We build ready-to-bind quadcopters for hobby pilots and sell them from our own web catalogue.
Customers keep asking for a 5-inch FPV freestyle quadcopter, and we have none to offer.

1. Volume: 100 a year. It is supplied without propellers, battery and action camera.
2. It flies on five-inch propellers with a 5 mm bore and a 25.2 V battery of up to 0.23 kg with an XT60 plug.
3. It carries an action camera of up to 0.16 kg on the usual three-prong hinge: 3 mm prongs, 3.2 mm gaps, 15 mm round ends, M5 screw.
4. It takes the digital video unit that we already buy (44 x 38 x 14.4 mm, 37 g, 9 V) with two antennas that stand 88 mm off their mounting face, and its camera, 21.2 mm wide with M2 side threads. The pilot sets the camera by hand from level to 40 degrees up.
5. Burst thrust is at least five times the fully loaded weight.
6. Mass as supplied is at most 500 g.
7. With propellers and antennas on, but no battery or action camera, it fits a case bay of 350 x 300 x 110 mm.
8. An arm takes a 400 N blow at the motor. If one does break, the customer changes it with hand tools and leaves the electronics in place.
9. It can be found in long grass, even if the battery has been torn off.
10. Customers fly outdoors in dry weather and bind it to 868 MHz radios.
11. Parts and labour come to at most 450 euros, with any tooling paid back within the first year.
12. We are a small model-making and electronics shop. Our sheet stock includes no carbon-fibre plate, and a special order needs its own approval. Our printers take no rubbery plastics.

**Design reasoning**

## Loads from the air and from the ground

The pieces of the airframe sum to 453 g, and wires, solder and the boards' components add about 27 g: 480 g. Battery, action camera and propellers (16 g) bring it to 0.89 kg, or 8.7 N. Five times that is 43 N, so each rotor must give 11 N. I take a motor that gives 15 N in bursts. Full thrust then loads everything on board with 60 / 8.7 = 6.9 g: 11 N from the action camera and 16 N from the battery. The hardest case is the 400 N blow at a motor.

## Fitting the video unit between the propellers

The top of the video unit is at 36.4 mm and the propellers sit at 35 mm, so the two must miss each other in plan.

| Choice | Option | Result |
|---|---|---|
| Rotor pattern | Square, 160 x 160 mm | The unit's rear corner is 60 mm from a motor axis, inside the 63.5 mm disc |
| | **Wide, 180 x 137 mm** | The corner is 68 mm away, 4.5 mm clear; 10 mm between front and rear tips |
| Frame | One-piece arms and floor | One broken arm means moving everything to a new frame |
| | **Four alike arms between two plates** | One cutting file, one spare |
| Video antennas | Upright | 37 + 88 = 125 mm high, over the limit |
| | Straight back, flat | About 302 mm long, over the limit |
| | **45 degrees outward, rising 35** | 92 mm high, 269 mm long |

Both patterns have the same 226 mm motor diagonal.

## What each rotor needs

The ideal power for 15 N through a 127 mm disc is 15^1.5 / √(2 x 1.225 x 0.0127) = 330 W. At 60 % efficiency that is 550 W, or 0.175 N m at 30,000 rpm. A 2207 motor of 1,850 rpm/V gives 5.1 mN m per ampere, so 0.18 N m at 35 A. The margin is thin and good for bursts only. Its steady 0.08 N m gives about 7 N a rotor, 3.2 times the weight in all. The propeller is driven directly, with no reducer. The 15 N pull is small for the motor's two 4 x 9 x 4 bearings.

## Arms: the material falls short

An arm is 5.5 mm thick and about 10.2 mm wide at its waist. The worst bending is some 60 mm from the motor, where it is 12 mm wide: section modulus 12 x 5.5² / 6 = 60 mm³. Stress in MPa therefore about equals the tip force in newtons. Thrust gives 15 MPa and the blow 400 MPa.

| Arm material | Breaks or yields near | Remark |
|---|---|---|
| Phenolic laminate, about 150 MPa | 150 N | In stock, cheap, routes cleanly |
| Aluminium 7075 | 500 N | About 16 g more per arm, which makes 544 g in all, over the limit; and a bent arm stays bent and tilts its rotor |
| Woven carbon-epoxy, 600 MPa | 550 to 600 N | Special order |

I release the frame in phenolic laminate, for fitting, wiring and bench work. It bears thrust but not the blow. It is also soft: 3 x 9,000 x 146 / 82³ = 7 N/mm under a 34 g motor rings at about 70 Hz, low enough to disturb the flight control. By the same sum a carbon-epoxy arm bears the blow, 400 against 600 MPa; the plates and screws that clamp its root must still be tested at 400 N. I ask for approval to order the plate before customers fly.

The four roots meet round a cross-shaped key, which locks them against each other. Each arm has a post screw, a root screw and a side screw shared with its neighbour.

## One deck for boards, one bay for video

The boards stand on the standard 30.5 mm square, on silicone grommets. Their screws are sunk flush into the underside of the middle plate and locked by thin nuts, so an arm can slide out beneath them.

Behind the boards, a tray raises the video unit by 5.5 mm to make room for the 4.5 mm receiver. Tray and unit take 19.9 mm. With the retaining laps above, 24 mm posts suffice. The stack screws end 4 mm below the top plate.

Without a strap the battery could drop in flight. A hook-and-loop strap, 20 x 250 mm and 1.5 mm thick, therefore runs round the top plate at its waist, through the 4.1 mm gap over the video unit. Round a battery 39 mm wide and 40 mm high it takes 170 mm. The other 80 mm overlap and, at some 0.07 N/mm² in shear, bear 20 x 80 x 0.07 = 110 N, against the battery's 16 N. The craft is supplied with the strap closed on the bare pad.

## Two cameras set by hand

The flight camera pivots between two aluminium cage sides on M2 screws. At 6.9 g it needs about 0.009 x 68 x 5 = 3 N mm to hold. Two screws at 100 N clamp give 2 x 100 x 0.2 x 1.8 = 72 N mm. It tilts from 20 degrees down to 45 up.

The action camera, with its centre taken 35 mm from the hinge, needs 11 x 35 = 385 N mm. Four rubbing faces at 500 N clamp give 4 x 500 x 0.2 x 5 = 2,000 N mm.

## Processes for a hundred a year

Eight printed designs in moulds at about 3,000 euros each would add 240 euros to every craft in the first year, over half the cost aim. All eight are therefore sintered.

| Pieces | Material | Process | What it asks of the shape |
|---|---|---|---|
| Arms, key, three plates | Phenolic laminate | Routed | Rounded inside corners |
| Six posts | Aluminium 7075-T6 | Turned, knurled, anodised | Round, tapped at both ends |
| Two cage sides | Aluminium 7075-T6 | Milled, anodised | Flat, windows cut through |
| Mount, lens guard, clip, tray, GPS and tail holders, four feet | PA12 | Sintered | Slit rings, play for 0.15 mm scatter |
| Battery pad | Rubber | Laser-cut | Flat outline |
| Two boards | FR4 | Etched and soldered | Holes for grommets |

The motors, flight camera, video unit, radios, GPS, buzzer, regulator, capacitor, battery strap, connectors and fasteners are bought.

## Current, heat and wires

Two 12 AWG leads run from the XT60 through a clip on the two front posts to the speed controller. The mean draw is 20 A, but four motors at 35 A can take up to 140 A through a 60 A plug. Even 11 N a rotor, some 345 W at each shaft, takes about 65 A in all with the motors' losses. This overload stays open: the plug's burst rating must be obtained and the current limited to it, or you must allow a bigger plug. Two 1.4 milliohm transistors in series lose 35² x 0.0028 = 3.4 W per motor, and with its shunts the board sheds 16 W. It lies outside the propeller discs, some 85 mm from the motor axes, so its cooling isn't shown: measure its temperature in flight, and add a heat sink if it runs too hot. A 1,000 µF, 35 V capacitor is wired across the battery pads. There is no fuse; pulling the plug cuts the battery off.

Motor leads run along the arms in sleeves. The flight camera's cable hangs in a slack loop, which allows the full tilt. GPS gives the last position, and the buzzer has its own cell.

## Build and arm change

1. Fix press nuts and stack screws in the middle plate.
2. Add key, arms, bottom plate, posts, motors and feet.
3. Solder the battery leads to the speed controller on the bench, then lower it with the clip.
4. Fit flight controller, receiver, tray and video unit, then the GPS and tail holders.
5. Add the nose, then the top plate with pad and mount, and thread the battery strap round it.

To change an arm, the customer removes four motor screws, one cable tie and three frame screws. The motor leads stay soldered.

## Check against the brief

| Target | Verdict |
|---|---|
| Propeller, battery and action camera interfaces | Met: M5 shaft, XT60, three prongs to size, the left one with a nut boss on its outside; a strap round the top plate holds the battery |
| Video unit; camera level to 40 degrees | Met: the tray's seat is 44.4 x 38.4 mm, and the cage's 22.2 mm gap takes the camera and two 0.5 mm washers; the tilt runs from 20 down to 45 up |
| Thrust 5 x weight | 6.9 by calculation, if the plug bears the current; to be tested |
| 500 g | Estimate 480 g; to be weighed. Carbon-epoxy plate is denser and adds about 11 g: 491 g. Being 9 g under on an estimate proves nothing yet; any excess on the scales must come out of the plates |
| 350 x 300 x 110 mm | Met: 307 x 269 x 92 mm |
| 400 N at the motor | **Missed: about 150 N in phenolic.** Not for flight until carbon-epoxy plate is approved and the clamped arm tested |
| Arm change, boards in place | Met: seven screws and a tie |
| Findable without battery | To be tested |
| Dry outdoor use, 868 MHz | Radio fitted, range to be tested; boards are open, so no rain |
| 450 euros | Not costed; served by alike arms and no moulds, but parts, labour and the carbon-epoxy order must be priced before sale |

Other weak spots: nylon fittings cushion a crash poorly; a drop test must settle whether feet and jack bosses need thicker walls. The lens guard stands ahead of the cage, by about 3 mm with the camera level and 6 mm with it tilted up, and takes the first knock, so the cage sides must be brought forward past it, clear of the picture. The speed controller must not run under load in still air.

design.py (build123d, millimetres) builds the pieces and their assembly, and ends with product, the parts list, where each made piece names the folder of its shop programs. Its other words: bodies: what moves as one, the first standing still; joins: how the copies of a body hold; joints: a tree, each at 0 in the pose drawn; holds_by: the pair that keeps a setting, or hand, or load; stops: copies that meet at the end of a range; cables: drawn only; order: each copy with the way it comes from, and how far; show: about six seconds of the product at work; comes_out: pulls right out; yearly: how many are made in a year; spec: the ratings, loads, sizes and flows of such a product; drives: what moves each axis; tools: tool points with their payload; balances: it walks, flies, swims or balances. Part 1 of 2:

FILE: design.py
"""Five-inch freestyle quadcopter, as sold: without propellers, battery and action camera.

+x is the aircraft's left, the nose points to -y, and the rotor pattern is centred on the origin.
"""
import math

from build123d import *


# ---- Rotor pattern and heights over the floor
MOTOR_X, MOTOR_Y = 90, 68.5
MOTOR_R = math.hypot(MOTOR_X, MOTOR_Y)
FOOT_H, ARM_T, BOTTOM_T, MIDDLE_T, TOP_T, PAD_T, POST_H = 9, 5.5, 2.5, 2, 2, 3, 24
Z_BOTTOM = FOOT_H - BOTTOM_T
Z_ARM_TOP = FOOT_H + ARM_T
Z_DECK = Z_ARM_TOP + MIDDLE_T
Z_ROOF = Z_DECK + POST_H
Z_TOP = Z_ROOF + TOP_T

# ---- Screw patterns, in plan
M3_HOLE, M3_HEAD_ROOM, PRESS_NUT_HOLE = 3.2, 6.2, 4.2
POST_D, POST_X, POST_Y, TAIL_Y, POST_CHAMFER = 5, 14.5, 26, 72.5, 0.3
TAP_DRILL, POST_THREAD = 2.5, 8.5
SIDE_SCREW_X = 21
ROOT_SCREW = (9, 7.5)
STACK = 30.5  # the standard flight stack square
MOTOR_PCD = 16  # the standard M3 pattern of 22xx motors
NOSE_Y = -73
MOUNT_SCREW = (13, -53.3)
PRESS_NUT_D, PRESS_NUT_H, KNURL_D, KNURL_H = 5.56, 1.5, 4.68, 1.5  # KF2-M3 broaching nut for laminate: it stands 4.4 or more from an edge
SINK_DEPTH, SINK_HEAD_D = 1.3, 6.72  # the countersunk heads stand a little proud of the top plate
FLUSH_SINK = 1.8  # the stack screws' heads lie flush over the arms, so that an arm slides out

# ---- Arm: corners are (along, across, radius)
ARM_TIP, ARM_CHAMFER, SHAFT_RELIEF, ROOT_GAP = 26, 0.5, 7, 0.1
KEY_REACH, KEY_W = 9, 4.4
ARM_EDGE = [(-66, 6.6, 60), (-50, 5, 120), (-23, 5.4, 30), (-8.5, 13.2, 5), (0, 11.8, 14), (7, 13.2, 4), (14, 7.5, 14), (ARM_TIP, 3.6, 3.9)]  # from the motor axis
ARM_WINDOW = [(8, 0, 1.3), (12.5, -4.4, 1.5), (24.5, 0, 1.3), (12.5, 4.4, 1.5)]
ROOT_SIDE = [(24, ROOT_GAP, 0.6), (24, 4.5, 1), (22.3, 6.3, 1.5)]  # in plan, toward the side of the body
ROOT_LOBE = [(21, 28.3, 6), (14.5, 31.5, 4), (9.5, 28, 4), (9.5, 20.5, 4), (ROOT_GAP, 15, 1)]  # in plan, round the post

# ---- Plates: left halves, nose to tail, as (x, y, radius)
PLATE_CHAMFER = 0.3
BOTTOM_EDGE = [(0, -71.5, 20), (15.5, -78.4, 3), (18.2, -74.6, 3), (16.3, -57, 80), (18, -33, 25), (26.5, -16, 4), (24, 0, 45), (26.5, 16, 4), (18.5, 31, 4), (10.5, 31, 4), (6, 24, 4)]
BOTTOM_WINDOWS = [[(4, -67.5, 1), (9.6, -66, 1), (10, -51, 1), (4, -59, 1.5)]]
BOTTOM_VENT = [(0, -51, 1.5), (6, -38, 1.5), (0, -31, 1.5)]
MIDDLE_EDGE = [(6, -22, 3), (10.5, -31, 4), (19, -31, 4), (22, -22, 10), (27, -15.5, 2), (25.3, 0, 40), (27, 15.5, 2), (22, 22, 10), (18, 33, 15), (13.5, 52, 25), (18.6, 64, 6), (18.6, 77, 4), (11, 77, 4), (6, 71, 5)]
MIDDLE_WINDOWS = [[(3, 57, 1), (9, 57, 1), (10.5, 66, 1), (3, 66, 1)]]
MIDDLE_VENT = [(0, -5.5, 1.5), (4.5, 0, 1.5), (0, 5.5, 1.5)]
BATTERY_Y = 35  # where the battery balances the action camera
NOTCH_Y = -67.6  # the lens guard stops here
TOP_EDGE = [(7, NOTCH_Y, 5), (10.5, -71.5, 3), (10.5, -77, 3.6), (18, -77, 3.6), (17.4, -50, 100), (18.3, -26, 30), (16, -5, 60), (16, 17, 12), (19, 26, 6), (16.3, 35, 12), (16.3, 63, 12), (18.6, 70, 5), (18.6, 76.6, 4), (11.5, 76.6, 4), (7, 70, 6)]
DECK_WINDOWS = [  # shared by the top plate and the pad
    [(3.3, -1, 1), (9.5, 9, 2), (9, 22, 1.5), (3.3, 15, 3)],
    [(7, 28.5, 1.2), (9.6, 28.5, 1.2), (9.6, 46.5, 1.2), (7, 46.5, 1.2)],
    [(9, 46.8, 0.9), (3.4, 58, 3), (3.4, 63.3, 1), (9.2, 64.2, 1)],
]
DECK_VENT = [(0, 20.5, 1), (3.2, 28, 2), (2.8, 48, 2), (3.8, 52.5, 0.9)]
TOP_WINDOWS = [
    [(3.3, -35, 0.9), (7.2, -28, 3), (6.8, -23.5, 2.5), (10.2, -19, 2.5), (10.2, -6, 1.2), (3.3, -10, 1.2)],
    [(3.3, -51, 1), (8.5, -49, 1), (3.3, -38.5, 0.9)],
]
PAD_EDGE = [(0, -16, 3), (12.5, 1.5, 10), (15.8, 7, 5), (16, 22.3, 0.6), (10.5, 22.3, 3.4), (10.5, 29.7, 3.4), (16.5, 29.7, 0.6), (15.3, 48, 100), (16.2, 66, 1), (12, 67, 3), (10, 71, 0.8), (0, 67.5, 20)]

# ---- Camera cage: corners are (y, z, radius)
CAMERA_W, CAMERA_WASHER_T, CAGE_T = 21.2, 0.5, 6
CAGE_X = CAMERA_W / 2 + CAMERA_WASHER_T
NOSE_X = CAGE_X + CAGE_T / 2
PIVOT_Y, PIVOT_Z, CAMERA_TILT = -67, 27.5, 28
PIVOT_HOLE, PIVOT_HEAD_ROOM, PIVOT_SINK, SPARE_PIVOT = 2.2, 4.2, 2.5, (-63.6, 29.8)
CAGE_CHAMFER = 0.8
CAGE_EDGE = [(-77.2, FOOT_H, 1), (-69.2, FOOT_H, 1), (-68.2, 16, 8), (-66, 20, 3), (-61.8, 21, 2), (-60.6, 31, 6), (-56.6, 37, 3), (-56.6, Z_ROOF, 1), (-77, Z_ROOF, 1), (-82, 26, 38)]
CAGE_WINDOWS = [
    [(-78.4, 30.2, 1.1), (-72, 29.8, 1.5), (-69, 32.3, 1.5), (-67.2, 38.8, 1.1), (-70.3, 38.8, 1.1), (-70.8, 36.4, 0.5), (-76.4, 36.4, 1.2)],
    [(-66.9, 31.4, 1.1), (-64.2, 32.9, 2), (-58.4, 38.8, 1.1), (-65, 38.8, 2)],
    [(-77.8, 18.3, 1.1), (-74.6, 22.3, 6), (-71, 23.4, 1.1), (-71.8, 28.4, 2), (-76.6, 28.6, 1.1), (-76.8, 26.3, 0.8), (-78.6, 25.3, 1.1)],
    [(-75.9, 13.2, 1.1), (-71.4, 13.2, 1.1), (-70.6, 18, 6), (-68.8, 21.4, 1.1), (-73.6, 20.8, 4), (-77, 16.6, 2)],
]
CAGE_SLOT, CAGE_SLOT_W = [(-68.5, 24), (-66.8, 23.3), (-64.8, 23.5)], 2.3

# ---- Flight camera and lens guard, along the lens from the pivot
CAMERA_H, CAMERA_FRONT, CAMERA_BACK, LENS_D, LENS_ROOT, LENS_END, GLASS_D = 20, 4.5, 11, 15, 7.5, 14.4, 8.5
CAMERA_LEAD_X, CAMERA_LEAD_D, CAMERA_BOOT = -7, 2.2, 1  # the cable leaves level with the pivot, to the right of the regulator
GUARD_D, GUARD_RIM_D, GUARD_END, GUARD_LAND = 17.6, 22, 16.5, 1.1

# ---- Fits of the printed pieces, which hold to 0.15
GRIP, PLAY = 0.3, 0.4  # a push fit is this much tighter, and a seat this much wider, than what goes in
LEAD_IN, SLIT = 0.6, 0.8  # at each mouth of a bore, and through each ring that grips a post
NUT_GRIP = 0.2  # the screw draws the M5 nut onto its shoulder

# ---- Action camera mount, to the GoPro three-prong standard
HINGE_Y, HINGE_Z, PRONG_R, PRONG_T, PRONG_GAP, HINGE_HOLE = -61.8, 53.5, 7.5, 3, 3.2, 5.4
PRONG_X = 1.5 * PRONG_T + PRONG_GAP
MOUNT_T, MOUNT_EAR_R, MOUNT_CUP, MOUNT_BLEND, NUT_BOSS_X, HINGE_NUT_X = 3, 4, 1, 2.5, 10.4, 6.2
SLOT_FLOOR, SLOT_ROOT_R = 2.4, 1
Z_MOUNT_SCREW = Z_TOP + MOUNT_T - MOUNT_CUP

# ---- Motor, from its mounting face
BELL_D, BELL_Z, RIM_Z, SEAT_Z, SHAFT_END, PROP_NUT_Z = 27.5, 6.5, 15.4, 20.5, 34, 29.2
SPOKES, SPOKE_W, SPOKE_ANGLES = 6, 1.6, (-46, 43, -58, -24)
BASE_T, TUBE_D, TUBE_TOP, SHAFT_D, PROP_SHAFT_D = 3.5, 11, 15, 4, 5
STATOR_D, STATOR_H, STATOR_Z, TEETH, POLES, AIR_GAP, RING_T, COIL_END = 22, 7, 7.5, 12, 14, 0.25, 0.9, 1.7
BEARING_D, BEARING_W, BEARING_Z = 9, 4, (2, 11)  # two 684 bearings

# ---- Feet, along the arm from the motor axis
FOOT_EDGE = [(-17.5, 5, 2), (-9, 11.6, 3), (8, 11.6, 3), (14.5, 4.5, 2)]
FOOT_TAPER, FOOT_WEB, FOOT_SOLE_R, RIB_R, RIB_Y = 0.86, 3, 1.5, 0.6, 9
DIPOLE_Z, DIPOLE_HALF, DIPOLE_HUB_D, DIPOLE_HUB_HALF, COAX_D = 6, 72, 4.4, 14.5, 1.2

# ---- Board stack
BOARD_T, BOARD_HOLE, GROMMET_D, GROMMET_LIP, NYLON_NUT_H = 1.6, 4, 6.2, 2, 2.4
DECK_NUT_H = 1.5  # a thin nut locks each stack screw to the plate
ESC_LIFT, FC_LIFT = 3.2, 2.2
Z_ESC = Z_DECK + DECK_NUT_H + ESC_LIFT
Z_SPACER = Z_ESC + BOARD_T + GROMMET_LIP
Z_FC = Z_SPACER + NYLON_NUT_H + FC_LIFT
Z_STACK_NUT = Z_FC + BOARD_T + GROMMET_LIP
ESC_W, ESC_L, ESC_TAB_W, ESC_TAB_END, FC_W = 42, 39, 21, -26.4, 37.5
PHASE_PAD_X, PHASE_PITCH, BATTERY_PAD, BATTERY_PAD_SIZE = 19.5, 3.9, (6.3, -22.6), (7, 6.4)
CAP_HOLE, CAP_HOLE_D = (1.5, -22.8), 1.2
LINK_WIRES = ["VBAT", "GND", "CURRENT", "TELEMETRY", "M1", "M2", "M3", "M4"]
SH_PITCH, SH_DEPTH, SH_H = 1, 4.3, 2.9  # JST-SH sockets
# Sockets: (pins, x and y of the mouth, the way it faces in degrees from -y)
ESC_LINK = (8, 5, ESC_L / 2 - 1, 180)
FC_LINK = (8, 5, FC_W / 2 - 1, 180)
FC_RECEIVER = (4, FC_W / 2 - 1, -6.6, 90)
FC_GPS = (4, -FC_W / 2 + 1, -6.6, 270)
FC_VIDEO = (5, -FC_W / 2 + 1, 5.6, 270)  # five ways, three of them wired, so that its plug fits no socket that carries 5 V
FC_BUZZER = (3, -4, -FC_W / 2 + 1, 0)
FC_USB = (FC_W / 2 + 0.6, 4.6, 90)

# ---- Rear bay
VIDEO_W, VIDEO_L, VIDEO_H, VIDEO_FRONT, TRAY_H = 44, 38, 14.4, 28.8, 5.5
VIDEO_Y, Z_VIDEO = VIDEO_FRONT + VIDEO_L / 2, Z_DECK + TRAY_H
TRAY_W, TRAY_LEDGE, TRAY_WINDOW, RING_R, RING_H = 37.4, 1.2, (26, 31), 4.3, 6
Z_VIDEO_TOP, VIDEO_REAR, TRAY_LIP, HOLDER_LAP = Z_VIDEO + VIDEO_H, VIDEO_FRONT + VIDEO_L, 1.3, 1.5
HOLDER_GAP = 0.6  # over the video unit: room for its thin tape and the prints' scatter, so that the top plate seats on the posts
Z_LAP = Z_VIDEO_TOP + HOLDER_GAP
# The video unit's plugs, as (x, height over its underside) and (width, height)
POWER_PLUG_AT, POWER_PLUG, GH_PITCH = (-4.8, 4.5), (7.5, 4), 1.25  # JST-GH, five pins
CAMERA_PLUG_AT, CAMERA_PLUG = (-8, 10.2), (6, 3)
PLUG_IN, PLUG_OUT, PLUG_GRIP = 3, 2.5, 0.05
MMCX_AT, MMCX_D, MMCX_L, PIGTAIL_D = (8, 4), 2.4, 8, 1.6  # MMCX
RECEIVER, RECEIVER_Y, RECEIVER_BOARD = (18, 24, 4.5), 45, 1
UFL_AT, UFL_D, UFL_H, UFL_TAIL = (6.5, 35.3), 2, 1.2, 3.5  # U.FL
JACK_AT, JACK_SPREAD, JACK_RISE = (11.5, 81.5, 37), 45, 35
JACK_WALL, JACK_BOSS_R, JACK_BOSS_L, JACK_SKIRT = 2.5, 6, 5, 7  # a full boss round each jack, as nylon cannot fold away like TPU
SMA_D, SMA_HOLE, SMA_PITCH, SMA_FLATS, SMA_FLANGE, SMA_TAIL = 6.35, 6.6, 25.4 / 36, 8, 2, 6  # SMA bulkhead jack, 1/4-36
GPS_AT, GPS_BOARD, GPS_PATCH, GPS_BOX = (-31, -2.5), 18, 15, 23
GPS_SHIELD, GPS_SHIELD_H, GPS_FLOOR, GPS_WIRE_X = 16, 3, 1.5, -29
STACK_ROOM = 4.8  # a nut driver passes this close to each stack screw

# ---- Power lead and front bay
LEAD_D, LEAD_X, LEAD_Y, CLIP_Z, CLIP_H, CLIP_WALL = 4.5, 21.7, (-27.2, -22.6), 31, 7.5, 1.8
PLUG_AT, PLUG_RISE, PLUG_W, PLUG_H, PLUG_L, SHROUD_L, PLUG_PITCH = (13.2, -24.4, 75.3), 11, 15.6, 8.2, 14, 11.5, 7.2  # XT60
CAP_D, CAP_L, CAP_PITCH, CAP_LEG, CAP_AT = 12.5, 20, 5, 1, (5, -29.5, 33)  # the stock can of 1000 uF 35 V
CRADLE_Y, CRADLE_WALL, CAP_TIE_Y, STRUT_W, STRUT_H = (-40, -33.3), 2.8, -37.8, 3.5, 5.5
REGULATOR_SIZE, REGULATOR_AT, BUZZER_AT = (13, 5.5, 17.5), (4.5, -48.8), (4, -38.5)
SLEEVE_FROM, SLEEVE_TO, SLEEVE_W, SLEEVE_H, SLEEVE_WALL, PHASE_D = -76, -15, 6.8, 2.9, 0.4, 1.7
TIE_AT, TIE_W, TIE_T, TIE_HEAD = -66, 2.5, 0.9, (4.4, 4.6, 3.6)
STRAP_Y, STRAP_W, STRAP_T, STRAP_ROOM = 47, 20, 1.5, (32.8, TOP_T + PAD_T)  # at the top plate's waist, closed on the bare pad

UP, DOWN = (Align.CENTER, Align.CENTER, Align.MIN), (Align.CENTER, Align.CENTER, Align.MAX)
CORNERS = [(1, -1), (1, 1), (-1, 1), (-1, -1)]  # front left, rear left, rear right, front right


def rounded(corners):
    """A sketch through (x, y, radius) corners."""
    points = [c[:2] for c in corners]
    if sum(a[0] * b[1] - b[0] * a[1] for a, b in zip(points, points[1:] + points[:1])) < 0:
        points.reverse()
    with BuildSketch() as sketch:
        Polygon(*points, align=None)
        for x, y, radius in corners:
            if radius:
                fillet(sketch.vertices().sort_by_distance((x, y, 0))[0], radius)
    return sketch.sketch


def mirrored(corners):
    return [(-x, y, r) for x, y, r in reversed(corners)]


def whole(half):
    """A left half and its mirror image, as one list of corners."""
    return half + mirrored([c for c in half if c[0]])


def paired(windows):
    return [side for window in windows for side in (window, mirrored(window))]


def pair(x, y):
    return [(x, y), (-x, y)]


def four(x, y):
    return [(sx * x, sy * y) for sx, sy in CORNERS]


def along_arm(x, y, *rest):
    """A place in the aircraft's plan, as the rear left arm has it."""
    c, s = MOTOR_X / MOTOR_R, MOTOR_Y / MOTOR_R
    return (x * c + y * s - MOTOR_R, y * c - x * s, *rest)


def turned(profile):
    """A solid of revolution about z through (radius, height) points."""
    with BuildPart() as part:
        with BuildSketch(Plane.XZ):
            Polygon(*profile, align=None)
        revolve(axis=Axis.Z)
    return part.part


POSTS = four(POST_X, POST_Y)
TAIL_POSTS = pair(POST_X, TAIL_Y)
STACK_SCREWS = four(STACK / 2, STACK / 2)
ARM_SCREWS = four(*ROOT_SCREW) + pair(SIDE_SCREW_X, 0)
NOSE_SCREWS = pair(NOSE_X, NOSE_Y)
MOUNT_SCREWS = pair(*MOUNT_SCREW)
SUNK_SCREWS = pair(POST_X, POST_Y) + TAIL_POSTS
GPS_POSTS = pair(POST_X, POST_Y) + [(-POST_X, -POST_Y)]
MOTOR_SCREWS = four(MOTOR_PCD / math.sqrt(8), MOTOR_PCD / math.sqrt(8))


# ======== Frame

def arm_outline():
    side, end = KEY_W / 2 + ROOT_GAP, KEY_REACH + ROOT_GAP
    key_seat = [(ROOT_GAP, end, 0), (side, end, 1.3), (side, side, 1.6), (end, side, 1.3), (end, ROOT_GAP, 0)]
    blade = [(u, -v, r) for u, v, r in ARM_EDGE] + ARM_EDGE[::-1]
    return rounded([along_arm(*c) for c in ROOT_SIDE] + blade + [along_arm(*c) for c in ROOT_LOBE + key_seat])


def key_outline():
    a, b, tip = KEY_W / 2, KEY_REACH, 1.7
    return rounded(whole([(a, -b, tip), (a, -a, 1.3), (b, -a, tip), (b, a, tip), (a, a, 1.3), (a, b, tip)]))


def pierced(edge, windows):
    """The sketch of a symmetric plate with its windows."""
    with BuildSketch() as sketch:
        add(rounded(whole(edge)))
        for window in windows:
            add(rounded(window), mode=Mode.SUBTRACT)
    return sketch.sketch


# Holes by diameter, and windows
ARM_HOLES = {
    M3_HOLE: MOTOR_SCREWS + [along_arm(POST_X, POST_Y), along_arm(*ROOT_SCREW), along_arm(SIDE_SCREW_X, 0)],
    SHAFT_RELIEF: [(0, 0)],
}
BOTTOM_HOLES = {M3_HOLE: POSTS + ARM_SCREWS + NOSE_SCREWS}
MIDDLE_HOLES = {M3_HOLE: POSTS + TAIL_POSTS + STACK_SCREWS, PRESS_NUT_HOLE: ARM_SCREWS}
TOP_HOLES = {M3_HOLE: NOSE_SCREWS + POSTS + TAIL_POSTS, PRESS_NUT_HOLE: MOUNT_SCREWS}
BOTTOM_CUTS = paired(BOTTOM_WINDOWS) + [whole(BOTTOM_VENT)]
MIDDLE_CUTS = paired(MIDDLE_WINDOWS) + [whole(MIDDLE_VENT)]
PAD_CUTS = paired(DECK_WINDOWS) + [whole(DECK_VENT)]
TOP_CUTS = paired(TOP_WINDOWS) + PAD_CUTS


def make_arm():
    """Built about its motor axis. All four are alike; two lie turned over."""
    with BuildPart() as arm:
        extrude(arm_outline(), amount=ARM_T)
        chamfer(arm.edges().group_by(Axis.Z)[0] + arm.edges().group_by(Axis.Z)[-1], ARM_CHAMFER)
        extrude(rounded(ARM_WINDOW), amount=ARM_T, mode=Mode.SUBTRACT)
        for diameter, places in ARM_HOLES.items():
            with Locations(*places):
                Hole(diameter / 2)
    return arm.part


def make_arm_key():
    """Locks the four roots against each other."""
    with BuildPart() as key:
        extrude(key_outline(), amount=ARM_T)
    return key.part


def rims(plate):
    """The outer edges of a plate's two faces."""
    faces = plate.faces().sort_by(Axis.Z)
    return faces[0].outer_wire().edges() + faces[-1].outer_wire().edges()


def make_bottom_plate():
    with BuildPart() as plate:
        extrude(pierced(BOTTOM_EDGE, BOTTOM_CUTS), amount=BOTTOM_T)
        chamfer(rims(plate), PLATE_CHAMFER)
        with Locations(*BOTTOM_HOLES[M3_HOLE]):
            Hole(M3_HOLE / 2)
    return plate.part


def make_middle_plate():
    """Lies turned over: its countersinks face the arms."""
    with BuildPart() as plate:
        extrude(pierced(MIDDLE_EDGE, MIDDLE_CUTS), amount=MIDDLE_T)
        chamfer(rims(plate), PLATE_CHAMFER)
        for diameter, places in MIDDLE_HOLES.items():
            with Locations(*places):
                Hole(diameter / 2)
        with Locations(*[(x, y, MIDDLE_T) for x, y in STACK_SCREWS]):
            CounterSinkHole(M3_HOLE / 2, M3_HOLE / 2 + FLUSH_SINK, counter_sink_angle=90)
    return plate.part


def make_top_plate():
    with BuildPart() as plate:
        extrude(pierced(TOP_EDGE, TOP_CUTS), amount=TOP_T)
        chamfer(rims(plate), PLATE_CHAMFER)
        for diameter, places in TOP_HOLES.items():
            with Locations(*places):
                Hole(diameter / 2)
        with Locations(*[(x, y, TOP_T) for x, y in SUNK_SCREWS]):
            CounterSinkHole(M3_HOLE / 2, M3_HOLE / 2 + SINK_DEPTH, counter_sink_angle=90)
    return plate.part


def make_battery_pad():
    with BuildPart() as pad:
        extrude(pierced(PAD_EDGE, PAD_CUTS), amount=PAD_T)
    return pad.part


def make_post():
    """Knurled, and tapped M3 from both ends."""
    with BuildPart() as post:
        Cylinder(POST_D / 2, POST_H, align=UP)
        chamfer(post.edges().filter_by(GeomType.CIRCLE), POST_CHAMFER)
        Hole(TAP_DRILL / 2)
        with Locations((0, 0, POST_THREAD / 2), (0, 0, POST_H - POST_THREAD / 2)):
            Cylinder(3 / 2, POST_THREAD, mode=Mode.SUBTRACT)
    return post.part


CAGE_THREADS = [(FOOT_H, 13.5), (Z_ROOF, 36)]  # M3, from each end into a window


def cage_windows():
    with BuildSketch() as windows:
        for window in CAGE_WINDOWS:
            add(rounded(window))
        SlotArc(Edge.make_three_point_arc(*CAGE_SLOT), CAGE_SLOT_W)
    return windows.sketch


def make_cage_left():
    """Lies flat: x is the aircraft's y, y its height, and the outer face is on top."""
    with BuildPart() as side:
        extrude(rounded(CAGE_EDGE), amount=CAGE_T)
        chamfer(side.edges().group_by(Axis.Z)[-1], CAGE_CHAMFER)
        with BuildSketch():
            add(cage_windows())
        extrude(amount=CAGE_T, mode=Mode.SUBTRACT)
        with Locations((PIVOT_Y, PIVOT_Z, CAGE_T)):
            CounterBoreHole(PIVOT_HOLE / 2, PIVOT_HEAD_ROOM / 2, PIVOT_SINK)
        with Locations(SPARE_PIVOT):
            Hole(PIVOT_HOLE / 2)
        for start, end in CAGE_THREADS:
            with Locations((NOSE_Y, (start + end) / 2, CAGE_T / 2)):
                Cylinder(3 / 2, abs(end - start), rotation=(90, 0, 0), mode=Mode.SUBTRACT)
    return side.part


def make_cage_right():
    with BuildPart() as side:
        add(mirror(make_cage_left(), Plane.YZ, mode=Mode.PRIVATE))
    return side.part


# ======== Printed fittings

def bore_mouths(r, high):
    """A lead-in at each end of a bore of that radius."""
    return turned([(0, 0), (r + LEAD_IN, 0), (r - LEAD_IN, 2 * LEAD_IN), (r - LEAD_IN, high - 2 * LEAD_IN), (r + LEAD_IN, high), (0, high)])


def post_grip(high, slit_angle):
    """What is cut from a ring that grips a post: six flats for the knurl, and a slit that lets it spring on and off by hand."""
    with BuildPart() as grip:
        with BuildSketch():
            RegularPolygon((POST_D - GRIP) / 2, 6, major_radius=False, rotation=slit_angle)
            with PolarLocations(RING_R / 2 + 0.2, 1, slit_angle):
                Rectangle(RING_R + 0.4, SLIT)
        extrude(amount=high)
        add(bore_mouths((POST_D - GRIP) / 2, high))
    return grip.part


def plain_foot(sole_radius):
    with BuildPart() as foot:
        for z, size in ((0, FOOT_TAPER), (FOOT_H - 1, 1), (FOOT_H, 1)):
            with BuildSketch(Plane.XY.offset(z)):
                add(rounded([(u * size, v * size, r) for u, v, r in FOOT_EDGE + [(u, -v, r) for u, v, r in FOOT_EDGE[::-1]]]))
        loft(ruled=True)
        fillet(foot.edges().group_by(Axis.Z)[0], sole_radius)
        with BuildSketch():
            with PolarLocations(MOTOR_PCD, 4, 45):
                SlotCenterToCenter(MOTOR_PCD, M3_HEAD_ROOM)  # the screw heads lie in open bays
        extrude(amount=FOOT_H - FOOT_WEB, mode=Mode.SUBTRACT)
        with Locations(*MOTOR_SCREWS):
            Hole((M3_HOLE + 0.2) / 2)
    return foot.part


def make_front_foot():
    with BuildPart() as foot:
        add(plain_foot(FOOT_SOLE_R))
    return foot.part


def make_rear_foot():
    """A foot with a channel that grips a T antenna, and a groove for its lead."""
    with BuildPart() as foot:
        add(plain_foot(FOOT_SOLE_R / 3))
        with BuildSketch(Plane.XZ):
            with Locations((0, DIPOLE_Z + FOOT_H / 2)):
                SlotCenterToCenter(FOOT_H, DIPOLE_HUB_D, rotation=90)
        extrude(amount=MOTOR_PCD, both=True, mode=Mode.SUBTRACT)
        with Locations(*[(x, y, DIPOLE_Z - 2) for x, y in four((DIPOLE_HUB_D - GRIP) / 2 + RIB_R, RIB_Y)]):
            Cylinder(RIB_R, FOOT_H - DIPOLE_Z + 2, align=UP)  # ribs pinch the antenna's hub
        with Locations((-MOTOR_PCD, 0, DIPOLE_Z - 1.2)):
            Box(2 * MOTOR_PCD, 2.4, FOOT_H, align=UP, mode=Mode.SUBTRACT)
    return foot.part


def blend_section(start, end):
    """The foot of the prong block, which flares into the base at both ends."""
    with BuildSketch() as section:
        with Locations(((start + end) / 2, MOUNT_T + MOUNT_BLEND / 2)):
            Rectangle(end - start + 2 * MOUNT_BLEND, MOUNT_BLEND)
        with Locations(*[(x, MOUNT_T + MOUNT_BLEND) for x in (start - MOUNT_BLEND, end + MOUNT_BLEND)]):
            Circle(MOUNT_BLEND, mode=Mode.SUBTRACT)
    return section.sketch


def make_camera_mount():
    front, rear = HINGE_Y - PRONG_R, HINGE_Y + PRONG_R
    high, ear_x, ear_y = HINGE_Z - Z_TOP, *MOUNT_SCREW
    with BuildSketch() as plan:
        add(rounded(whole([(7, front, 2), (NOSE_X - 3, NOSE_Y - 1.5, 0), (NOSE_X + 2.5, NOSE_Y + 2.5, 0), (NUT_BOSS_X + 0.4, -64, 3),
                           (NUT_BOSS_X + 0.4, -60.5, 3), (ear_x + 2.5, ear_y - 2.5, 0), (ear_x - 1, ear_y + 3.5, 0), (7, rear + MOUNT_BLEND + 0.3, 3)])))
        with Locations(*NOSE_SCREWS, *MOUNT_SCREWS):
            Circle(MOUNT_EAR_R)
    with BuildPart() as blend:
        extrude(Plane.XZ * blend_section(-PRONG_X, NUT_BOSS_X), amount=-NOSE_Y + MOUNT_EAR_R)
        extrude(Plane.YZ * blend_section(front, rear), amount=NOSE_X, both=True, mode=Mode.INTERSECT)
        extrude(plan.sketch, amount=high, mode=Mode.INTERSECT)
    with BuildPart() as mount:
        with BuildSketch(Plane.YZ.offset(-PRONG_X)):
            with Locations((HINGE_Y, high)):
                Circle(PRONG_R)
                Rectangle(2 * PRONG_R, high, align=(Align.CENTER, Align.MAX))
        extrude(amount=PRONG_X + NUT_BOSS_X)
        fillet([e for e in mount.faces().sort_by(Axis.X)[-1].edges() if e.center().Z > 1], 1.6)
        extrude(plan.sketch, amount=MOUNT_T)
        add(blend.part)
        with BuildSketch(Plane.XZ.offset(-HINGE_Y)):
            with Locations(*pair((PRONG_T + PRONG_GAP) / 2, SLOT_FLOOR)):
                RectangleRounded(PRONG_GAP, 3 * PRONG_R, SLOT_ROOT_R, align=(Align.CENTER, Align.MIN))
        extrude(amount=2 * PRONG_R, both=True, mode=Mode.SUBTRACT)
        with BuildSketch(Plane.YZ.offset(HINGE_NUT_X)):
            with Locations((HINGE_Y, high)):
                RegularPolygon((8 - NUT_GRIP) / 2, 6, major_radius=False, rotation=30)  # seat of the M5 nut
        extrude(amount=PRONG_R, mode=Mode.SUBTRACT)
        with Locations(Plane((NUT_BOSS_X, HINGE_Y, high), z_dir=(1, 0, 0))):
            CounterBoreHole(HINGE_HOLE / 2, 5.3, 0.8, depth=3 * PRONG_X)
        with Locations(*[(x, y, MOUNT_T) for x, y in NOSE_SCREWS + MOUNT_SCREWS]):
            CounterBoreHole((M3_HOLE + 0.2) / 2, M3_HEAD_ROOM / 2, MOUNT_CUP, depth=MOUNT_T)
    return mount.part


def make_lens_guard():
    bore, flare = LENS_D / 2 - GRIP, (GUARD_RIM_D - GUARD_D) / 2
    length = GUARD_END - LENS_ROOT
    with BuildPart() as guard:
        add(turned([(LENS_D / 2 + GRIP, 0), (GUARD_D / 2, 0), (GUARD_D / 2, length - GUARD_LAND - flare), (GUARD_RIM_D / 2, length - GUARD_LAND),
                    (GUARD_RIM_D / 2, length), (GUARD_RIM_D / 2 - 1, length), (bore, LENS_END - LENS_ROOT - 0.8), (bore, 2 * GRIP)]))
        with BuildSketch():
            Circle((LENS_D + PLAY) / 2)
            RegularPolygon((LENS_D - GRIP) / 2, 3, major_radius=False, rotation=90, mode=Mode.INTERSECT)  # three flats spring round the lens
        extrude(amount=length, mode=Mode.SUBTRACT)
    return guard.part


def can_plane(y):
    """Across the capacitor's axis, looking forward."""
    return Plane((CAP_AT[0], y, CAP_AT[2]), x_dir=(1, 0, 0), z_dir=(0, -1, 0))


def make_lead_clip():
    """Holds the battery leads and cradles the capacitor; a strut to the right post keeps it from turning. Built in the aircraft's frame."""
    apart, low = LEAD_Y[1] - LEAD_Y[0], Z_ROOF - RING_H - STRUT_H
    can_left, can_right, root = CAP_AT[0] + CAP_D / 2, CAP_AT[0] - CAP_D / 2, CAP_TIE_Y + TIE_W / 2 + PLAY
    with BuildPart() as clip:
        with BuildSketch(Plane.XY.offset(CLIP_Z)):
            with Locations((POST_X, -POST_Y)):
                Circle(RING_R)
                Rectangle(LEAD_X - POST_X, 2 * RING_R - 1, align=(Align.MIN, Align.CENTER))
            add(rounded([(can_left, root, 0), (can_left + CRADLE_WALL + 0.4, root, 0.3), (POST_X + 1.5, -POST_Y - 3, 0), (can_left, -POST_Y - 2, 0)]))
            with Locations((LEAD_X, sum(LEAD_Y) / 2)):
                SlotCenterToCenter(apart, LEAD_D + 2 * CLIP_WALL, rotation=90)
                SlotCenterToCenter(apart, LEAD_D + 0.8, rotation=90, mode=Mode.SUBTRACT)
        extrude(amount=CLIP_H)
        chamfer([edge for face in clip.faces().filter_by(Plane.XY) for wire in face.inner_wires() for edge in wire.edges()], LEAD_IN)
        with BuildSketch(Plane.XY.offset(low)):
            with Locations((-POST_X, -POST_Y)):
                Circle(RING_R)
            add(rounded([(can_right, root, 0), (can_right, root + STRUT_W, 0), (-POST_X + 3.5, -POST_Y - 0.5, 0), (-POST_X + 1, -POST_Y - 3.5, 0), (can_right - CRADLE_WALL, root, 0)]))
        extrude(amount=STRUT_H)
        with BuildSketch(can_plane(CRADLE_Y[1])):
            Circle(CAP_D / 2 + CRADLE_WALL)
            split(bisect_by=Plane.XZ)
        extrude(amount=CRADLE_Y[1] - CRADLE_Y[0])
        with Locations(can_plane(CAP_AT[1])):
            Cylinder(CAP_D / 2, CAP_L, align=UP, mode=Mode.SUBTRACT)
        for x, z, high in ((POST_X, CLIP_Z, CLIP_H), (-POST_X, low, STRUT_H)):
            with Locations((x, -POST_Y, z)):
                add(post_grip(high, 135), mode=Mode.SUBTRACT)
    return clip.part


def make_video_tray():
    """Slides down four posts. The video unit lies between its ledges and side lips, the receiver inside it."""
    high, lip = TRAY_H + TRAY_LEDGE, (VIDEO_W + PLAY) / 2 + TRAY_LIP
    with BuildPart() as tray:
        extrude(rounded(whole([(TRAY_W / 2, POST_Y - RING_R, 3), (TRAY_W / 2, TAIL_Y + RING_R, 3)])), amount=high)
        with BuildSketch(Plane.XZ.offset(-VIDEO_Y)):
            add(rounded(whole([(TRAY_W / 2, 0.5, 0), (lip, TRAY_H - TRAY_LIP, 1), (lip, high, 0.3)])))
        extrude(amount=VIDEO_L / 2 - 1, both=True)
        with Locations((0, VIDEO_Y, TRAY_H)):
            Box(VIDEO_W + PLAY, VIDEO_L + PLAY, TRAY_H, align=UP, mode=Mode.SUBTRACT)
        with Locations(*[(x, y + POST_D / 2, TRAY_H) for x, y in pair(POST_X, POST_Y)]):
            Box(POST_D + 0.6, POST_D, TRAY_H, align=UP, mode=Mode.SUBTRACT)  # the ledge is open behind the posts
        with BuildSketch():
            with Locations((0, VIDEO_Y)):
                RectangleRounded(*TRAY_WINDOW, 3)
            with Locations((0, TAIL_Y + RING_R)):
                RectangleRounded(2 * (POST_X - RING_R), 14, 3)  # room for the pigtails
            with Locations(*SUNK_SCREWS):
                Circle((POST_D + PLAY) / 2)
        extrude(amount=2 * TRAY_H, mode=Mode.SUBTRACT)
        with Locations(*SUNK_SCREWS):
            add(bore_mouths((POST_D + PLAY) / 2, high), mode=Mode.SUBTRACT)
        with Locations((0, POST_Y, 0)):
            Box(8, 16, 3.6, align=UP, mode=Mode.SUBTRACT)  # way for the receiver's cable
        with Locations((0, UFL_AT[1], 0)):
            Box(2 * lip, 3, 3, align=UP, mode=Mode.SUBTRACT)  # way for the antenna leads
    return tray.part


def make_gps_holder():
    """Hangs on the two right posts, clear of the stack. Its bar to the left rear post laps over the video unit and keeps that in its tray. Its top is z = 0."""
    clear, lap = -STACK / 2 - STACK_ROOM, Z_LAP - Z_ROOF
    with BuildPart() as holder:
        with BuildSketch():
            with Locations(GPS_AT):
                RectangleRounded(GPS_BOX, GPS_BOX, 1.5)
            with Locations(*GPS_POSTS):
                Circle(RING_R)
            with Locations((0, VIDEO_FRONT + HOLDER_LAP)):
                Rectangle(2 * (POST_X - SLIT), 6, align=(Align.CENTER, Align.MAX))
            add(rounded([(clear - 1, POST_Y - 5.5, 0), (-POST_X + 3, POST_Y - 5.5, 3), (-POST_X + 8, POST_Y, 0), (clear - 1, POST_Y, 0)]))
            for way in (1, -1):
                edge = GPS_AT[1] + way * (GPS_BOX / 2 - 2)
                add(rounded([(clear, edge, 0), (clear - 5.5, edge, 0), (clear - 3.5, way * (POST_Y - 2), 4), (-POST_X - 3, way * (POST_Y + 2), 0),
                             (-POST_X - 2, way * (POST_Y - 3.5), 0), (clear, way * (POST_Y - 5), 2)]))
        extrude(amount=-RING_H)
        with Locations((0, VIDEO_Y, lap)):
            Box(2 * VIDEO_W, VIDEO_L + PLAY, RING_H, align=DOWN, mode=Mode.SUBTRACT)
        with Locations(*[(x, y + POST_D / 2, lap) for x, y in pair(POST_X, POST_Y)]):
            Box(POST_D - 0.4, POST_D, RING_H, align=DOWN, mode=Mode.SUBTRACT)
        with Locations(GPS_AT):
            Box(GPS_BOARD + 2, GPS_BOARD + 2, 0.8, align=DOWN, mode=Mode.SUBTRACT)
            Box(GPS_SHIELD + PLAY, GPS_SHIELD + PLAY, GPS_SHIELD_H, align=DOWN, mode=Mode.SUBTRACT)  # the module's shield is taped to this pocket's floor
        with Locations((*GPS_AT, -GPS_SHIELD_H - GPS_FLOOR)):
            Box(GPS_BOARD + 2, GPS_BOARD + 2, RING_H, align=DOWN, mode=Mode.SUBTRACT)
        with Locations((GPS_WIRE_X, FC_GPS[2])):
            Box(3.5, 6.5, 3 * RING_H, mode=Mode.SUBTRACT)  # way for its cable and plug
        for side, slit_angle in ((1, 90), (-1, 0)):
            with Locations((side * POST_X, side * POST_Y, -RING_H)):
                add(post_grip(RING_H, slit_angle), mode=Mode.SUBTRACT)
        with Locations((-POST_X, POST_Y, -RING_H)):  # the middle ring is closed, and slides
            Cylinder((POST_D + PLAY) / 2, RING_H, align=UP, mode=Mode.SUBTRACT)
            add(bore_mouths((POST_D + PLAY) / 2, RING_H), mode=Mode.SUBTRACT)
    return holder.part


def jack_plane(side):
    """The face that an antenna jack is bolted to; z runs along the antenna, x is level."""
    spread, rise = math.radians(JACK_SPREAD), math.radians(JACK_RISE)
    way = (side * math.sin(spread) * math.cos(rise), math.cos(spread) * math.cos(rise), math.sin(rise))
    return Plane((side * JACK_AT[0], *JACK_AT[1:]), x_dir=(-math.cos(spread), side * math.sin(spread), 0), z_dir=way)


def make_tail_holder():
    """A boss for each jack, whose hexagon lies in a pocket; two lugs lap over the video unit and keep it in its tray. Built in the aircraft's frame."""
    x, y, _ = JACK_AT
    with BuildPart() as holder:
        with BuildSketch(Plane.XY.offset(Z_ROOF)):
            with Locations(*TAIL_POSTS):
                Circle(RING_R)
            add(rounded(whole([(4, y - 2, 0), (POST_X - 3, TAIL_Y + 2, 0), (POST_X + 2.5, TAIL_Y + 3, 0), (x - 5.5, y + 3.5, 1)])))  # joins the two halves
        extrude(amount=-RING_H)
        with BuildSketch(Plane.XY.offset(Z_ROOF)):
            with Locations(*pair(POST_X, VIDEO_REAR - HOLDER_LAP)):
                RectangleRounded(POST_D, POST_D, 1, align=(Align.CENTER, Align.MIN))
        extrude(amount=Z_LAP - Z_ROOF)
        for side in (1, -1):
            with BuildSketch(jack_plane(side)):
                add(rounded(whole([(JACK_BOSS_R, -JACK_SKIRT, 1.2), (JACK_BOSS_R, JACK_BOSS_R, JACK_BOSS_R - 1)])))
            extrude(amount=-JACK_BOSS_L)
        with Locations((0, TAIL_Y, Z_ROOF)):
            Box(3 * POST_X, 2 * RING_R + PLAY, RING_H, align=UP, mode=Mode.SUBTRACT)  # clear of the top plate
        for side in (1, -1):
            with Locations(jack_plane(side)):
                Cylinder(SMA_HOLE / 2, 4 * JACK_WALL, mode=Mode.SUBTRACT)
                Cylinder(JACK_BOSS_R + 0.5, 10, align=UP, mode=Mode.SUBTRACT)
            with BuildSketch(jack_plane(side).offset(-JACK_WALL)):
                RegularPolygon((SMA_FLATS + GRIP) / 2, 6, major_radius=False, rotation=30)
            extrude(amount=-10, mode=Mode.SUBTRACT)
            with Locations((side * POST_X, TAIL_Y, Z_ROOF - RING_H)):
                add(post_grip(RING_H, 90 + 120 * side), mode=Mode.SUBTRACT)
                Cylinder(POST_D / 2 + LEAD_IN, RING_H, align=DOWN, mode=Mode.SUBTRACT)
    return holder.part


# ======== Boards

def make_speed_controller():
    with BuildPart() as board:
        extrude(rounded(whole([(ESC_TAB_W / 2, ESC_TAB_END, 1), (ESC_TAB_W / 2, -ESC_L / 2, 1), (ESC_W / 2, -ESC_L / 2, 5), (ESC_W / 2, ESC_L / 2, 5)])), amount=BOARD_T)
        with Locations(*STACK_SCREWS):
            Hole(BOARD_HOLE / 2)
        with Locations(*pair(*CAP_HOLE)):
            Hole(CAP_HOLE_D / 2)
    return board.part


def make_flight_controller():
    with BuildPart() as board:
        with BuildSketch():
            RectangleRounded(FC_W, FC_W, 3)
        extrude(amount=BOARD_T)
        with Locations(*STACK_SCREWS):
            Hole(BOARD_HOLE / 2)
    return board.part


# ======== Bought: the motor

def make_motor_base():
    with BuildPart() as base:
        with BuildSketch():
            Circle(6.5)
            with PolarLocations(MOTOR_PCD / 4, 4, 45):
                SlotCenterToCenter(MOTOR_PCD / 2, 5.4)
        extrude(amount=BASE_T)
        add(turned([(0, BASE_T), (6.4, BASE_T), (TUBE_D / 2, BASE_T + 1.5), (TUBE_D / 2, TUBE_TOP), (0, TUBE_TOP)]))
        Hole(BEARING_D / 2 - 0.6)
        for z0, z1 in ((0, BEARING_Z[0] + BEARING_W), (BEARING_Z[1], TUBE_TOP)):
            with Locations((0, 0, z0)):
                Cylinder(BEARING_D / 2, z1 - z0, align=UP, mode=Mode.SUBTRACT)
        with Locations(*MOTOR_SCREWS):
            Hole(3 / 2)
    return base.part


def make_motor_stator():
    with BuildPart() as stator:
        with BuildSketch(Plane.XY.offset(STATOR_Z)):
            Circle(STATOR_D / 2)
            Circle(STATOR_D / 2 - 0.7, mode=Mode.SUBTRACT)
            with PolarLocations(STATOR_D / 2, TEETH, 180 / TEETH):
                Rectangle(3, 1.3, mode=Mode.SUBTRACT)
            with PolarLocations(8.2, TEETH):
                Rectangle(4.6, 1.6)
            Circle(6.6)
            Circle(TUBE_D / 2, mode=Mode.SUBTRACT)
        extrude(amount=STATOR_H)
    return stator.part


def make_motor_windings():
    """Twelve coils, and the ring of links beneath them."""
    with BuildPart() as coil:
        for r, wide in ((6.7, 3.2), (10, 4.8)):
            with BuildSketch(Plane.YZ.offset(r)):
                with Locations((0, STATOR_Z + STATOR_H / 2)):
                    RectangleRounded(wide, STATOR_H + 2 * COIL_END, 1.5)
        loft()
        with Locations((8, 0, STATOR_Z)):
            Box(8, 1.6, STATOR_H, align=UP, mode=Mode.SUBTRACT)
    with BuildPart() as windings:
        with PolarLocations(0, TEETH):
            add(coil.part)
        z = STATOR_Z - COIL_END
        add(turned([(7.2, z - 0.5), (9.4, z - 0.5), (9.4, z + 0.4), (7.2, z + 0.4)]))
    return windings.part


def spoke_tip():
    """The spear point in which a spoke ends on the rim."""
    with BuildPart() as tip:
        for x, wide, low, high in ((10.6, 2.4, 17.2, 19), (BELL_D / 2 - 0.2, 0.3, 16.2, 16.9)):
            with BuildSketch(Plane.YZ.offset(x)):
                Polygon((-wide / 2, low), (wide / 2, low), (wide / 2, high - wide / 3), (0, high), (-wide / 2, high - wide / 3), align=None)
        loft()
    return tip.part


def make_motor_bell():
    r = BELL_D / 2
    with BuildPart() as bell:
        add(turned([(SHAFT_D / 2, TUBE_TOP), (2.8, TUBE_TOP), (2.8, 16), (4.5, 17.6), (10.5, 16.9), (r - 1.4, RIM_Z), (r, RIM_Z), (r, 16.3), (r - 0.4, 16.7),
                    (11.6, 18.2), (9.6, 18.5), (9, 19.2), (6.8, 19.4), (6.2, 20.1), (4.6, SEAT_Z), (SHAFT_D / 2, SEAT_Z)]))
        with BuildSketch(Plane.XY.offset(16.2)) as windows:
            Circle(r - 1.1)
            Circle(4.2, mode=Mode.SUBTRACT)
            with PolarLocations(r / 2, SPOKES):
                Rectangle(r, SPOKE_W, mode=Mode.SUBTRACT)
            fillet(windows.vertices(), 1.1)
        extrude(amount=SEAT_Z, mode=Mode.SUBTRACT)
        with PolarLocations(0, SPOKES):
            add(spoke_tip())
    return bell.part


def make_motor_ring():
    r = BELL_D / 2
    return turned([(r - RING_T, BELL_Z), (r - 0.3, BELL_Z), (r, BELL_Z + 0.3), (r, RIM_Z), (r - RING_T, RIM_Z)])


def make_motor_magnets():
    """Fourteen arc magnets in their bed of glue."""
    outer = BELL_D / 2 - RING_T
    with BuildPart() as magnets:
        with BuildSketch(Plane.XY.offset(STATOR_Z - 0.25)):
            Circle(outer)
            Circle(STATOR_D / 2 + AIR_GAP, mode=Mode.SUBTRACT)
            with PolarLocations(outer - 1.8, POLES):
                Rectangle(3, 0.9, mode=Mode.SUBTRACT)
        extrude(amount=STATOR_H + 0.5)
    return magnets.part


def make_motor_shaft():
    end, a, b = BEARING_Z[0], SHAFT_D / 2, PROP_SHAFT_D / 2
    return turned([(1.25, end), (a, end), (a, SEAT_Z), (b, SEAT_Z), (b, SHAFT_END - 0.5), (b - 0.5, SHAFT_END), (0, SHAFT_END), (0, end + 5), (1.25, end + 5)])


def make_motor_retainer():
    """The screw in the shaft's end, with its shim."""
    end = BEARING_Z[0]
    with BuildPart() as screw:
        add(turned([(0, 0.3), (2.5, 0.3), (2.5, end - 0.4), (2.8, end - 0.4), (2.8, end), (1.25, end), (1.25, end + 4), (0, end + 4)]))
        with BuildSketch():
            RegularPolygon(1.5 / 2, 6, major_radius=False)
        extrude(amount=1.4, mode=Mode.SUBTRACT)
    return screw.part


def make_bearing_outer():
    r = BEARING_D / 2
    return turned([(2.85, 0.3), (3.8, 0.3), (3.8, 0), (r, 0), (r, BEARING_W), (3.8, BEARING_W), (3.8, BEARING_W - 0.3), (2.85, BEARING_W - 0.3)])


def make_bearing_inner():
    return turned([(SHAFT_D / 2, 0), (2.8, 0), (2.8, BEARING_W), (SHAFT_D / 2, BEARING_W)])

# ======== Bought: fasteners

def socket_screw(head, d, length, key, key_depth):
    """A screw with its head's (radius, height) profile on z = 0, and a hexagon socket."""
    with BuildPart() as screw:
        add(turned([(0, -length), (0.39 * d, -length), (d / 2, 0.12 * d - length), *head, (0, head[-1][1])]))
        with BuildSketch(Plane.XY.offset(head[-1][1])):
            RegularPolygon(key / 2, 6, major_radius=False)
        extrude(amount=-key_depth, mode=Mode.SUBTRACT)
    return screw.part


def make_button_screw(d, length):
    """ISO 7380."""
    head, high, key = 0.95 * d, 0.55 * d, {3: 2, 5: 3}[d]
    with BuildPart() as screw:
        with BuildSketch(Plane.XZ):
            with BuildLine():
                Polyline((0.45 * d, high), (0, high), (0, -length), (0.39 * d, -length), (d / 2, 0.12 * d - length), (d / 2, 0), (head, 0), (head, 0.15 * high))
                RadiusArc((head, 0.15 * high), (0.45 * d, high), -1.1 * d)
            make_face()
        revolve(axis=Axis.Z)
        with BuildSketch(Plane.XY.offset(high)):
            RegularPolygon(key / 2, 6, major_radius=False)
        extrude(amount=-0.35 * d, mode=Mode.SUBTRACT)
    return screw.part


def make_sunk_screw(length):
    """ISO 10642 M3."""
    return socket_screw([(1.5, 1.5 - SINK_HEAD_D / 2), (SINK_HEAD_D / 2, 0)], 3, length, 2, 1.1)


def make_pivot_screw():
    """ISO 4762 M2x8."""
    return socket_screw([(1, 0), (1.9, 0), (1.9, 1.8), (1.75, 2)], 2, 8, 1.5, 1.1)


def make_pivot_washer():
    return turned([(1.1, 0), (2.5, 0), (2.5, CAMERA_WASHER_T), (1.1, CAMERA_WASHER_T)])


def make_press_nut():
    """Its straight knurl broaches its own grooves in the hole."""
    with BuildPart() as nut:
        Cylinder(PRESS_NUT_D / 2, PRESS_NUT_H, align=UP)
        with BuildSketch():
            Circle(PRESS_NUT_HOLE / 2)
            with PolarLocations(PRESS_NUT_HOLE / 2, 12):
                RegularPolygon((KNURL_D - PRESS_NUT_HOLE) / 2, 4)
        extrude(amount=-KNURL_H)
        Hole(3 / 2)
    return nut.part


def make_nut(d, flats, high):
    with BuildPart() as nut:
        with BuildSketch():
            RegularPolygon(flats / 2, 6, major_radius=False)
        extrude(amount=high)
        r, edge = flats / 2, 0.06 * flats
        add(turned([(d / 2, 0), (r, 0), (r + 2 * edge, edge), (r + 2 * edge, high - edge), (r, high), (d / 2, high)]), mode=Mode.INTERSECT)
    return nut.part


def make_prop_nut():
    """M5 flanged nut with a nylon insert."""
    with BuildPart() as nut:
        add(make_nut(PROP_SHAFT_D, 8, 4.5))
        add(turned([(2.5, 0), (5.4, 0), (5.4, 0.6), (3.9, 1.4), (3.9, 5.5), (3.3, 6.2), (2.9, 6.2), (2.9, 5.7), (2.5, 5.7)]))
    return nut.part


def make_grommet(lift):
    """Stands on z = 0 and carries a board at that height."""
    r, neck, top = GROMMET_D / 2, BOARD_HOLE / 2, lift + BOARD_T
    return turned([(1.5, 0), (r - 0.6, 0), (r, lift / 2), (r, lift), (neck, lift), (neck, top), (r, top), (r, top + GROMMET_LIP - 0.4), (r - 0.4, top + GROMMET_LIP), (1.5, top + GROMMET_LIP)])


# ======== Bought: cameras, radios and power

def make_camera():
    """The pivot is the x axis, and the lens looks along z."""
    with BuildPart() as camera:
        with BuildSketch(Plane.XY.offset(-CAMERA_BACK)):
            RectangleRounded(CAMERA_W, CAMERA_H, 2.5)
        extrude(amount=CAMERA_BACK + CAMERA_FRONT)
        chamfer(camera.faces().sort_by(Axis.Z)[0].edges(), 1)
        chamfer(camera.faces().sort_by(Axis.Z)[-1].edges(), 1.5)
        with Locations(*[(x, y, -CAMERA_BACK / 2) for v in (4, 5.4, 6.8) for x, y in four(CAMERA_W / 2, v)]):
            Box(0.8, 0.6, 2 * CAMERA_BACK, mode=Mode.SUBTRACT)  # ribs along the sides
        with Locations((CAMERA_LEAD_X, 0, -CAMERA_BACK)):
            Cylinder(CAMERA_LEAD_D / 2 + 0.6, CAMERA_BOOT, align=DOWN)
        r = LENS_D / 2
        add(turned([(0, 0), (r + 0.8, 0), (r + 0.8, LENS_ROOT), (r, LENS_ROOT), (r, LENS_END - 0.4), (r - 0.4, LENS_END), (GLASS_D / 2, LENS_END), (GLASS_D / 2, LENS_END - 2), (0, LENS_END - 2)]))
        with Locations(*[Plane((side * CAMERA_W / 2, 0, 0), z_dir=(side, 0, 0)) for side in (1, -1)]):
            Hole(2 / 2, 5)
    return camera.part


def make_camera_lens():
    with BuildPart() as lens:
        with BuildSketch(Plane.XZ):
            with BuildLine():
                Polyline((0, LENS_END - 0.1), (0, LENS_END - 2), (GLASS_D / 2, LENS_END - 2), (GLASS_D / 2, LENS_END - 1.2))
                TangentArc((0, LENS_END - 0.1), (GLASS_D / 2, LENS_END - 1.2), tangent=(1, 0))
            make_face()
        revolve(axis=Axis.Z)
    return lens.part


def make_video_unit():
    side = Plane.YZ.offset(VIDEO_W / 2)
    with BuildPart() as case:
        with BuildSketch():
            RectangleRounded(VIDEO_W, VIDEO_L, 2.5)
        extrude(amount=VIDEO_H)
        chamfer(case.edges().group_by(Axis.Z)[-1], 0.8)
        with Locations((0, 0, VIDEO_H)):
            with GridLocations(3, 1, 12, 1):
                Box(1.2, VIDEO_L - 7, 1.2, mode=Mode.SUBTRACT)  # cooling ribs
        with BuildSketch(side):
            with Locations((-7.5, 7.1)):
                with GridLocations(1, 1.8, 1, 4):
                    SlotOverall(13, 0.8)
            with Locations((0.5, 2.3), (0.5, 11.9)):
                SlotOverall(29, 0.6)
            with Locations((8.2, 7.1)):
                Rectangle(16.4, 7.8)
                Rectangle(15.8, 7.2, mode=Mode.SUBTRACT)  # seam of the card panel
        extrude(amount=-0.4, mode=Mode.SUBTRACT)
        with BuildSketch(side):
            with Locations((6.5, 9.3)):
                Rectangle(11.6, 1.5)  # microSD slot
            with Locations((6.5, 5.7), (14.3, 5.7)):
                Circle(0.6)  # link button and lamp
        extrude(amount=-4, mode=Mode.SUBTRACT)
        with BuildSketch(Plane.XZ.offset(VIDEO_L / 2)):  # sockets for power and camera
            for at, size in ((POWER_PLUG_AT, POWER_PLUG), (CAMERA_PLUG_AT, CAMERA_PLUG)):
                with Locations(at):
                    add(keyed(*size))
        extrude(amount=-PLUG_IN, mode=Mode.SUBTRACT)
        with Locations(*[Plane((x, VIDEO_L / 2, z), z_dir=(0, 1, 0)) for x, z in pair(*MMCX_AT)]):
            Hole(MMCX_D / 2, PLUG_IN)
    return case.part


def keyed(wide, high):
    """The section of a plug that goes in one way up only."""
    return rounded(whole([(wide / 2, -high / 2, 0), (wide / 2, high / 2 - 0.8, 0), (wide / 2 - 0.8, high / 2, 0)]))


def make_flat_plug(wide, high):
    """The socket's mouth is z = 0, and the cable leaves along z."""
    with BuildPart() as plug:
        extrude(keyed(wide + PLUG_GRIP, high + PLUG_GRIP), amount=-PLUG_IN)
        Box(wide + 0.6, high + 0.6, PLUG_OUT, align=UP)
    return plug.part


def make_pigtail_plug():
    """Straight MMCX plug; the socket's mouth is z = 0."""
    r = MMCX_D / 2
    return turned([(0, -PLUG_IN), (r - 0.3, -PLUG_IN), (r, 0.3 - PLUG_IN), (r, 0), (1.8, 0), (1.8, MMCX_L / 2), (1.3, MMCX_L / 2), (1.3, MMCX_L), (0, MMCX_L)])


def make_receiver_plug():
    """U.FL plug on its jack; the lead leaves along x."""
    with BuildPart() as plug:
        Cylinder(UFL_D / 2 + 0.4, 2 * UFL_H, align=UP)
        with Locations((0, 0, 2 * UFL_H)):
            Box(UFL_TAIL, COAX_D + 0.4, COAX_D + 0.4, align=(Align.MIN, Align.CENTER, Align.MAX))
        Cylinder(UFL_D / 2, UFL_H, align=UP, mode=Mode.SUBTRACT)
    return plug.part


def make_antenna_jack():
    """SMA bulkhead jack with its hexagon: the wall lies under z = 0."""
    back = -JACK_WALL
    with BuildPart() as jack:
        add(turned([(0, back - SMA_TAIL), (1.6, back - SMA_TAIL), (1.6, back), (SMA_D / 2, back), (SMA_D / 2, 8.5), (0, 8.5)]))
        with BuildSketch(Plane.XY.offset(back)):
            RegularPolygon(SMA_FLATS / 2, 6, major_radius=False, rotation=30)
        extrude(amount=-SMA_FLANGE)
    return jack.part


def make_antenna_plug():
    return turned([(SMA_D / 2, 4.5), (3.8, 4.5), (3.8, 14.5), (0, 14.5), (0, 8.5), (SMA_D / 2, 8.5)])


def make_antenna_boot():
    with BuildPart() as boot:
        with BuildSketch(Plane.XZ):
            with BuildLine():
                Polyline((3.1, 17), (4.3, 15), (4.4, 7), (3.8, 7), (3.8, 14.5), (2.05, 14.5), (2.05, 36), (2.8, 36), (3.25, 35), (3.25, 30))
                Spline((3.25, 30), (2.75, 24), (3.1, 17))
            make_face()
        revolve(axis=Axis.Z)
    return boot.part


def make_antenna_stem():
    with BuildPart() as stem:
        with BuildSketch(Plane.XZ):
            with BuildLine():
                Polyline((3.5, 68.5), (3.5, 72), (0, 72), (0, 14.5), (2.05, 14.5), (2.05, 60))
                TangentArc((2.05, 60), (3.5, 68.5), tangent=(0, 1))
            make_face()
        revolve(axis=Axis.Z)
    return stem.part


def make_antenna_head():
    with BuildPart() as head:
        add(turned([(3.5, 68.5), (4.4, 68.5), (5.2, 74), (5.7, 88), (0, 88), (0, 72), (3.5, 72)]))
        fillet(head.edges().group_by(Axis.Z)[-1], 1)
    return head.part


def make_dipole():
    """T antenna for 868 MHz, along z."""
    half = [(DIPOLE_HUB_D / 2, DIPOLE_HUB_HALF - 1), (1.5, DIPOLE_HUB_HALF), (0.85, DIPOLE_HUB_HALF), (0.85, DIPOLE_HALF - 13), (1.7, DIPOLE_HALF - 12.5), (1.7, DIPOLE_HALF), (0, DIPOLE_HALF)]
    with BuildPart() as dipole:
        add(turned([(r, -z) for r, z in half[::-1]] + half))
        ends = dipole.edges().group_by(Axis.Z)
        fillet(ends[0] + ends[-1], 1.5)
    return dipole.part


def make_gps_board():
    with BuildPart() as gps:
        Box(GPS_BOARD, GPS_BOARD, 1, align=UP)
        Box(GPS_BOARD - 1, GPS_BOARD - 1, 2, align=UP)
        Box(GPS_SHIELD, GPS_SHIELD, GPS_SHIELD_H, align=DOWN)  # its shield
        with PolarLocations(GPS_BOARD / 2, 4):
            with GridLocations(1, 2, 1, 7):
                Cylinder(0.4, 1, align=UP, mode=Mode.SUBTRACT)  # solder pads along the edges
    return gps.part


def make_gps_patch():
    with BuildPart() as patch:
        with BuildSketch(Plane.XY.offset(2)):
            RectangleRounded(GPS_PATCH, GPS_PATCH, 1.8)
        extrude(amount=4)
        chamfer(patch.edges().group_by(Axis.Z)[-1], 0.3)
    return patch.part


def make_gps_electrode():
    with BuildPart() as electrode:
        with BuildSketch(Plane.XY.offset(6)):
            RectangleRounded(GPS_PATCH - 3, GPS_PATCH - 3, 0.8)
        extrude(amount=0.1)
        with Locations((-0.8, -0.8, 6)):
            Cylinder(1, 0.4, align=UP)  # the feed pin
    return electrode.part


def wrapped(length, width, high, radius):
    """A small board in heat-shrink."""
    with BuildPart() as unit:
        Box(length, width, high, align=UP)
        fillet(unit.edges(), radius)
    return unit.part


def make_receiver():
    """Its two U.FL jacks stand bare at the front corners."""
    jacks = [(x, y - RECEIVER_Y, RECEIVER_BOARD) for x, y in pair(*UFL_AT)]
    with BuildPart() as receiver:
        add(wrapped(*RECEIVER, 0.8))
        with Locations(*jacks):
            Box(6, 6, RECEIVER[2], align=UP, mode=Mode.SUBTRACT)
            Cylinder(UFL_D / 2, UFL_H, align=UP)
    return receiver.part


def make_regulator():
    return wrapped(*REGULATOR_SIZE, 1.2)
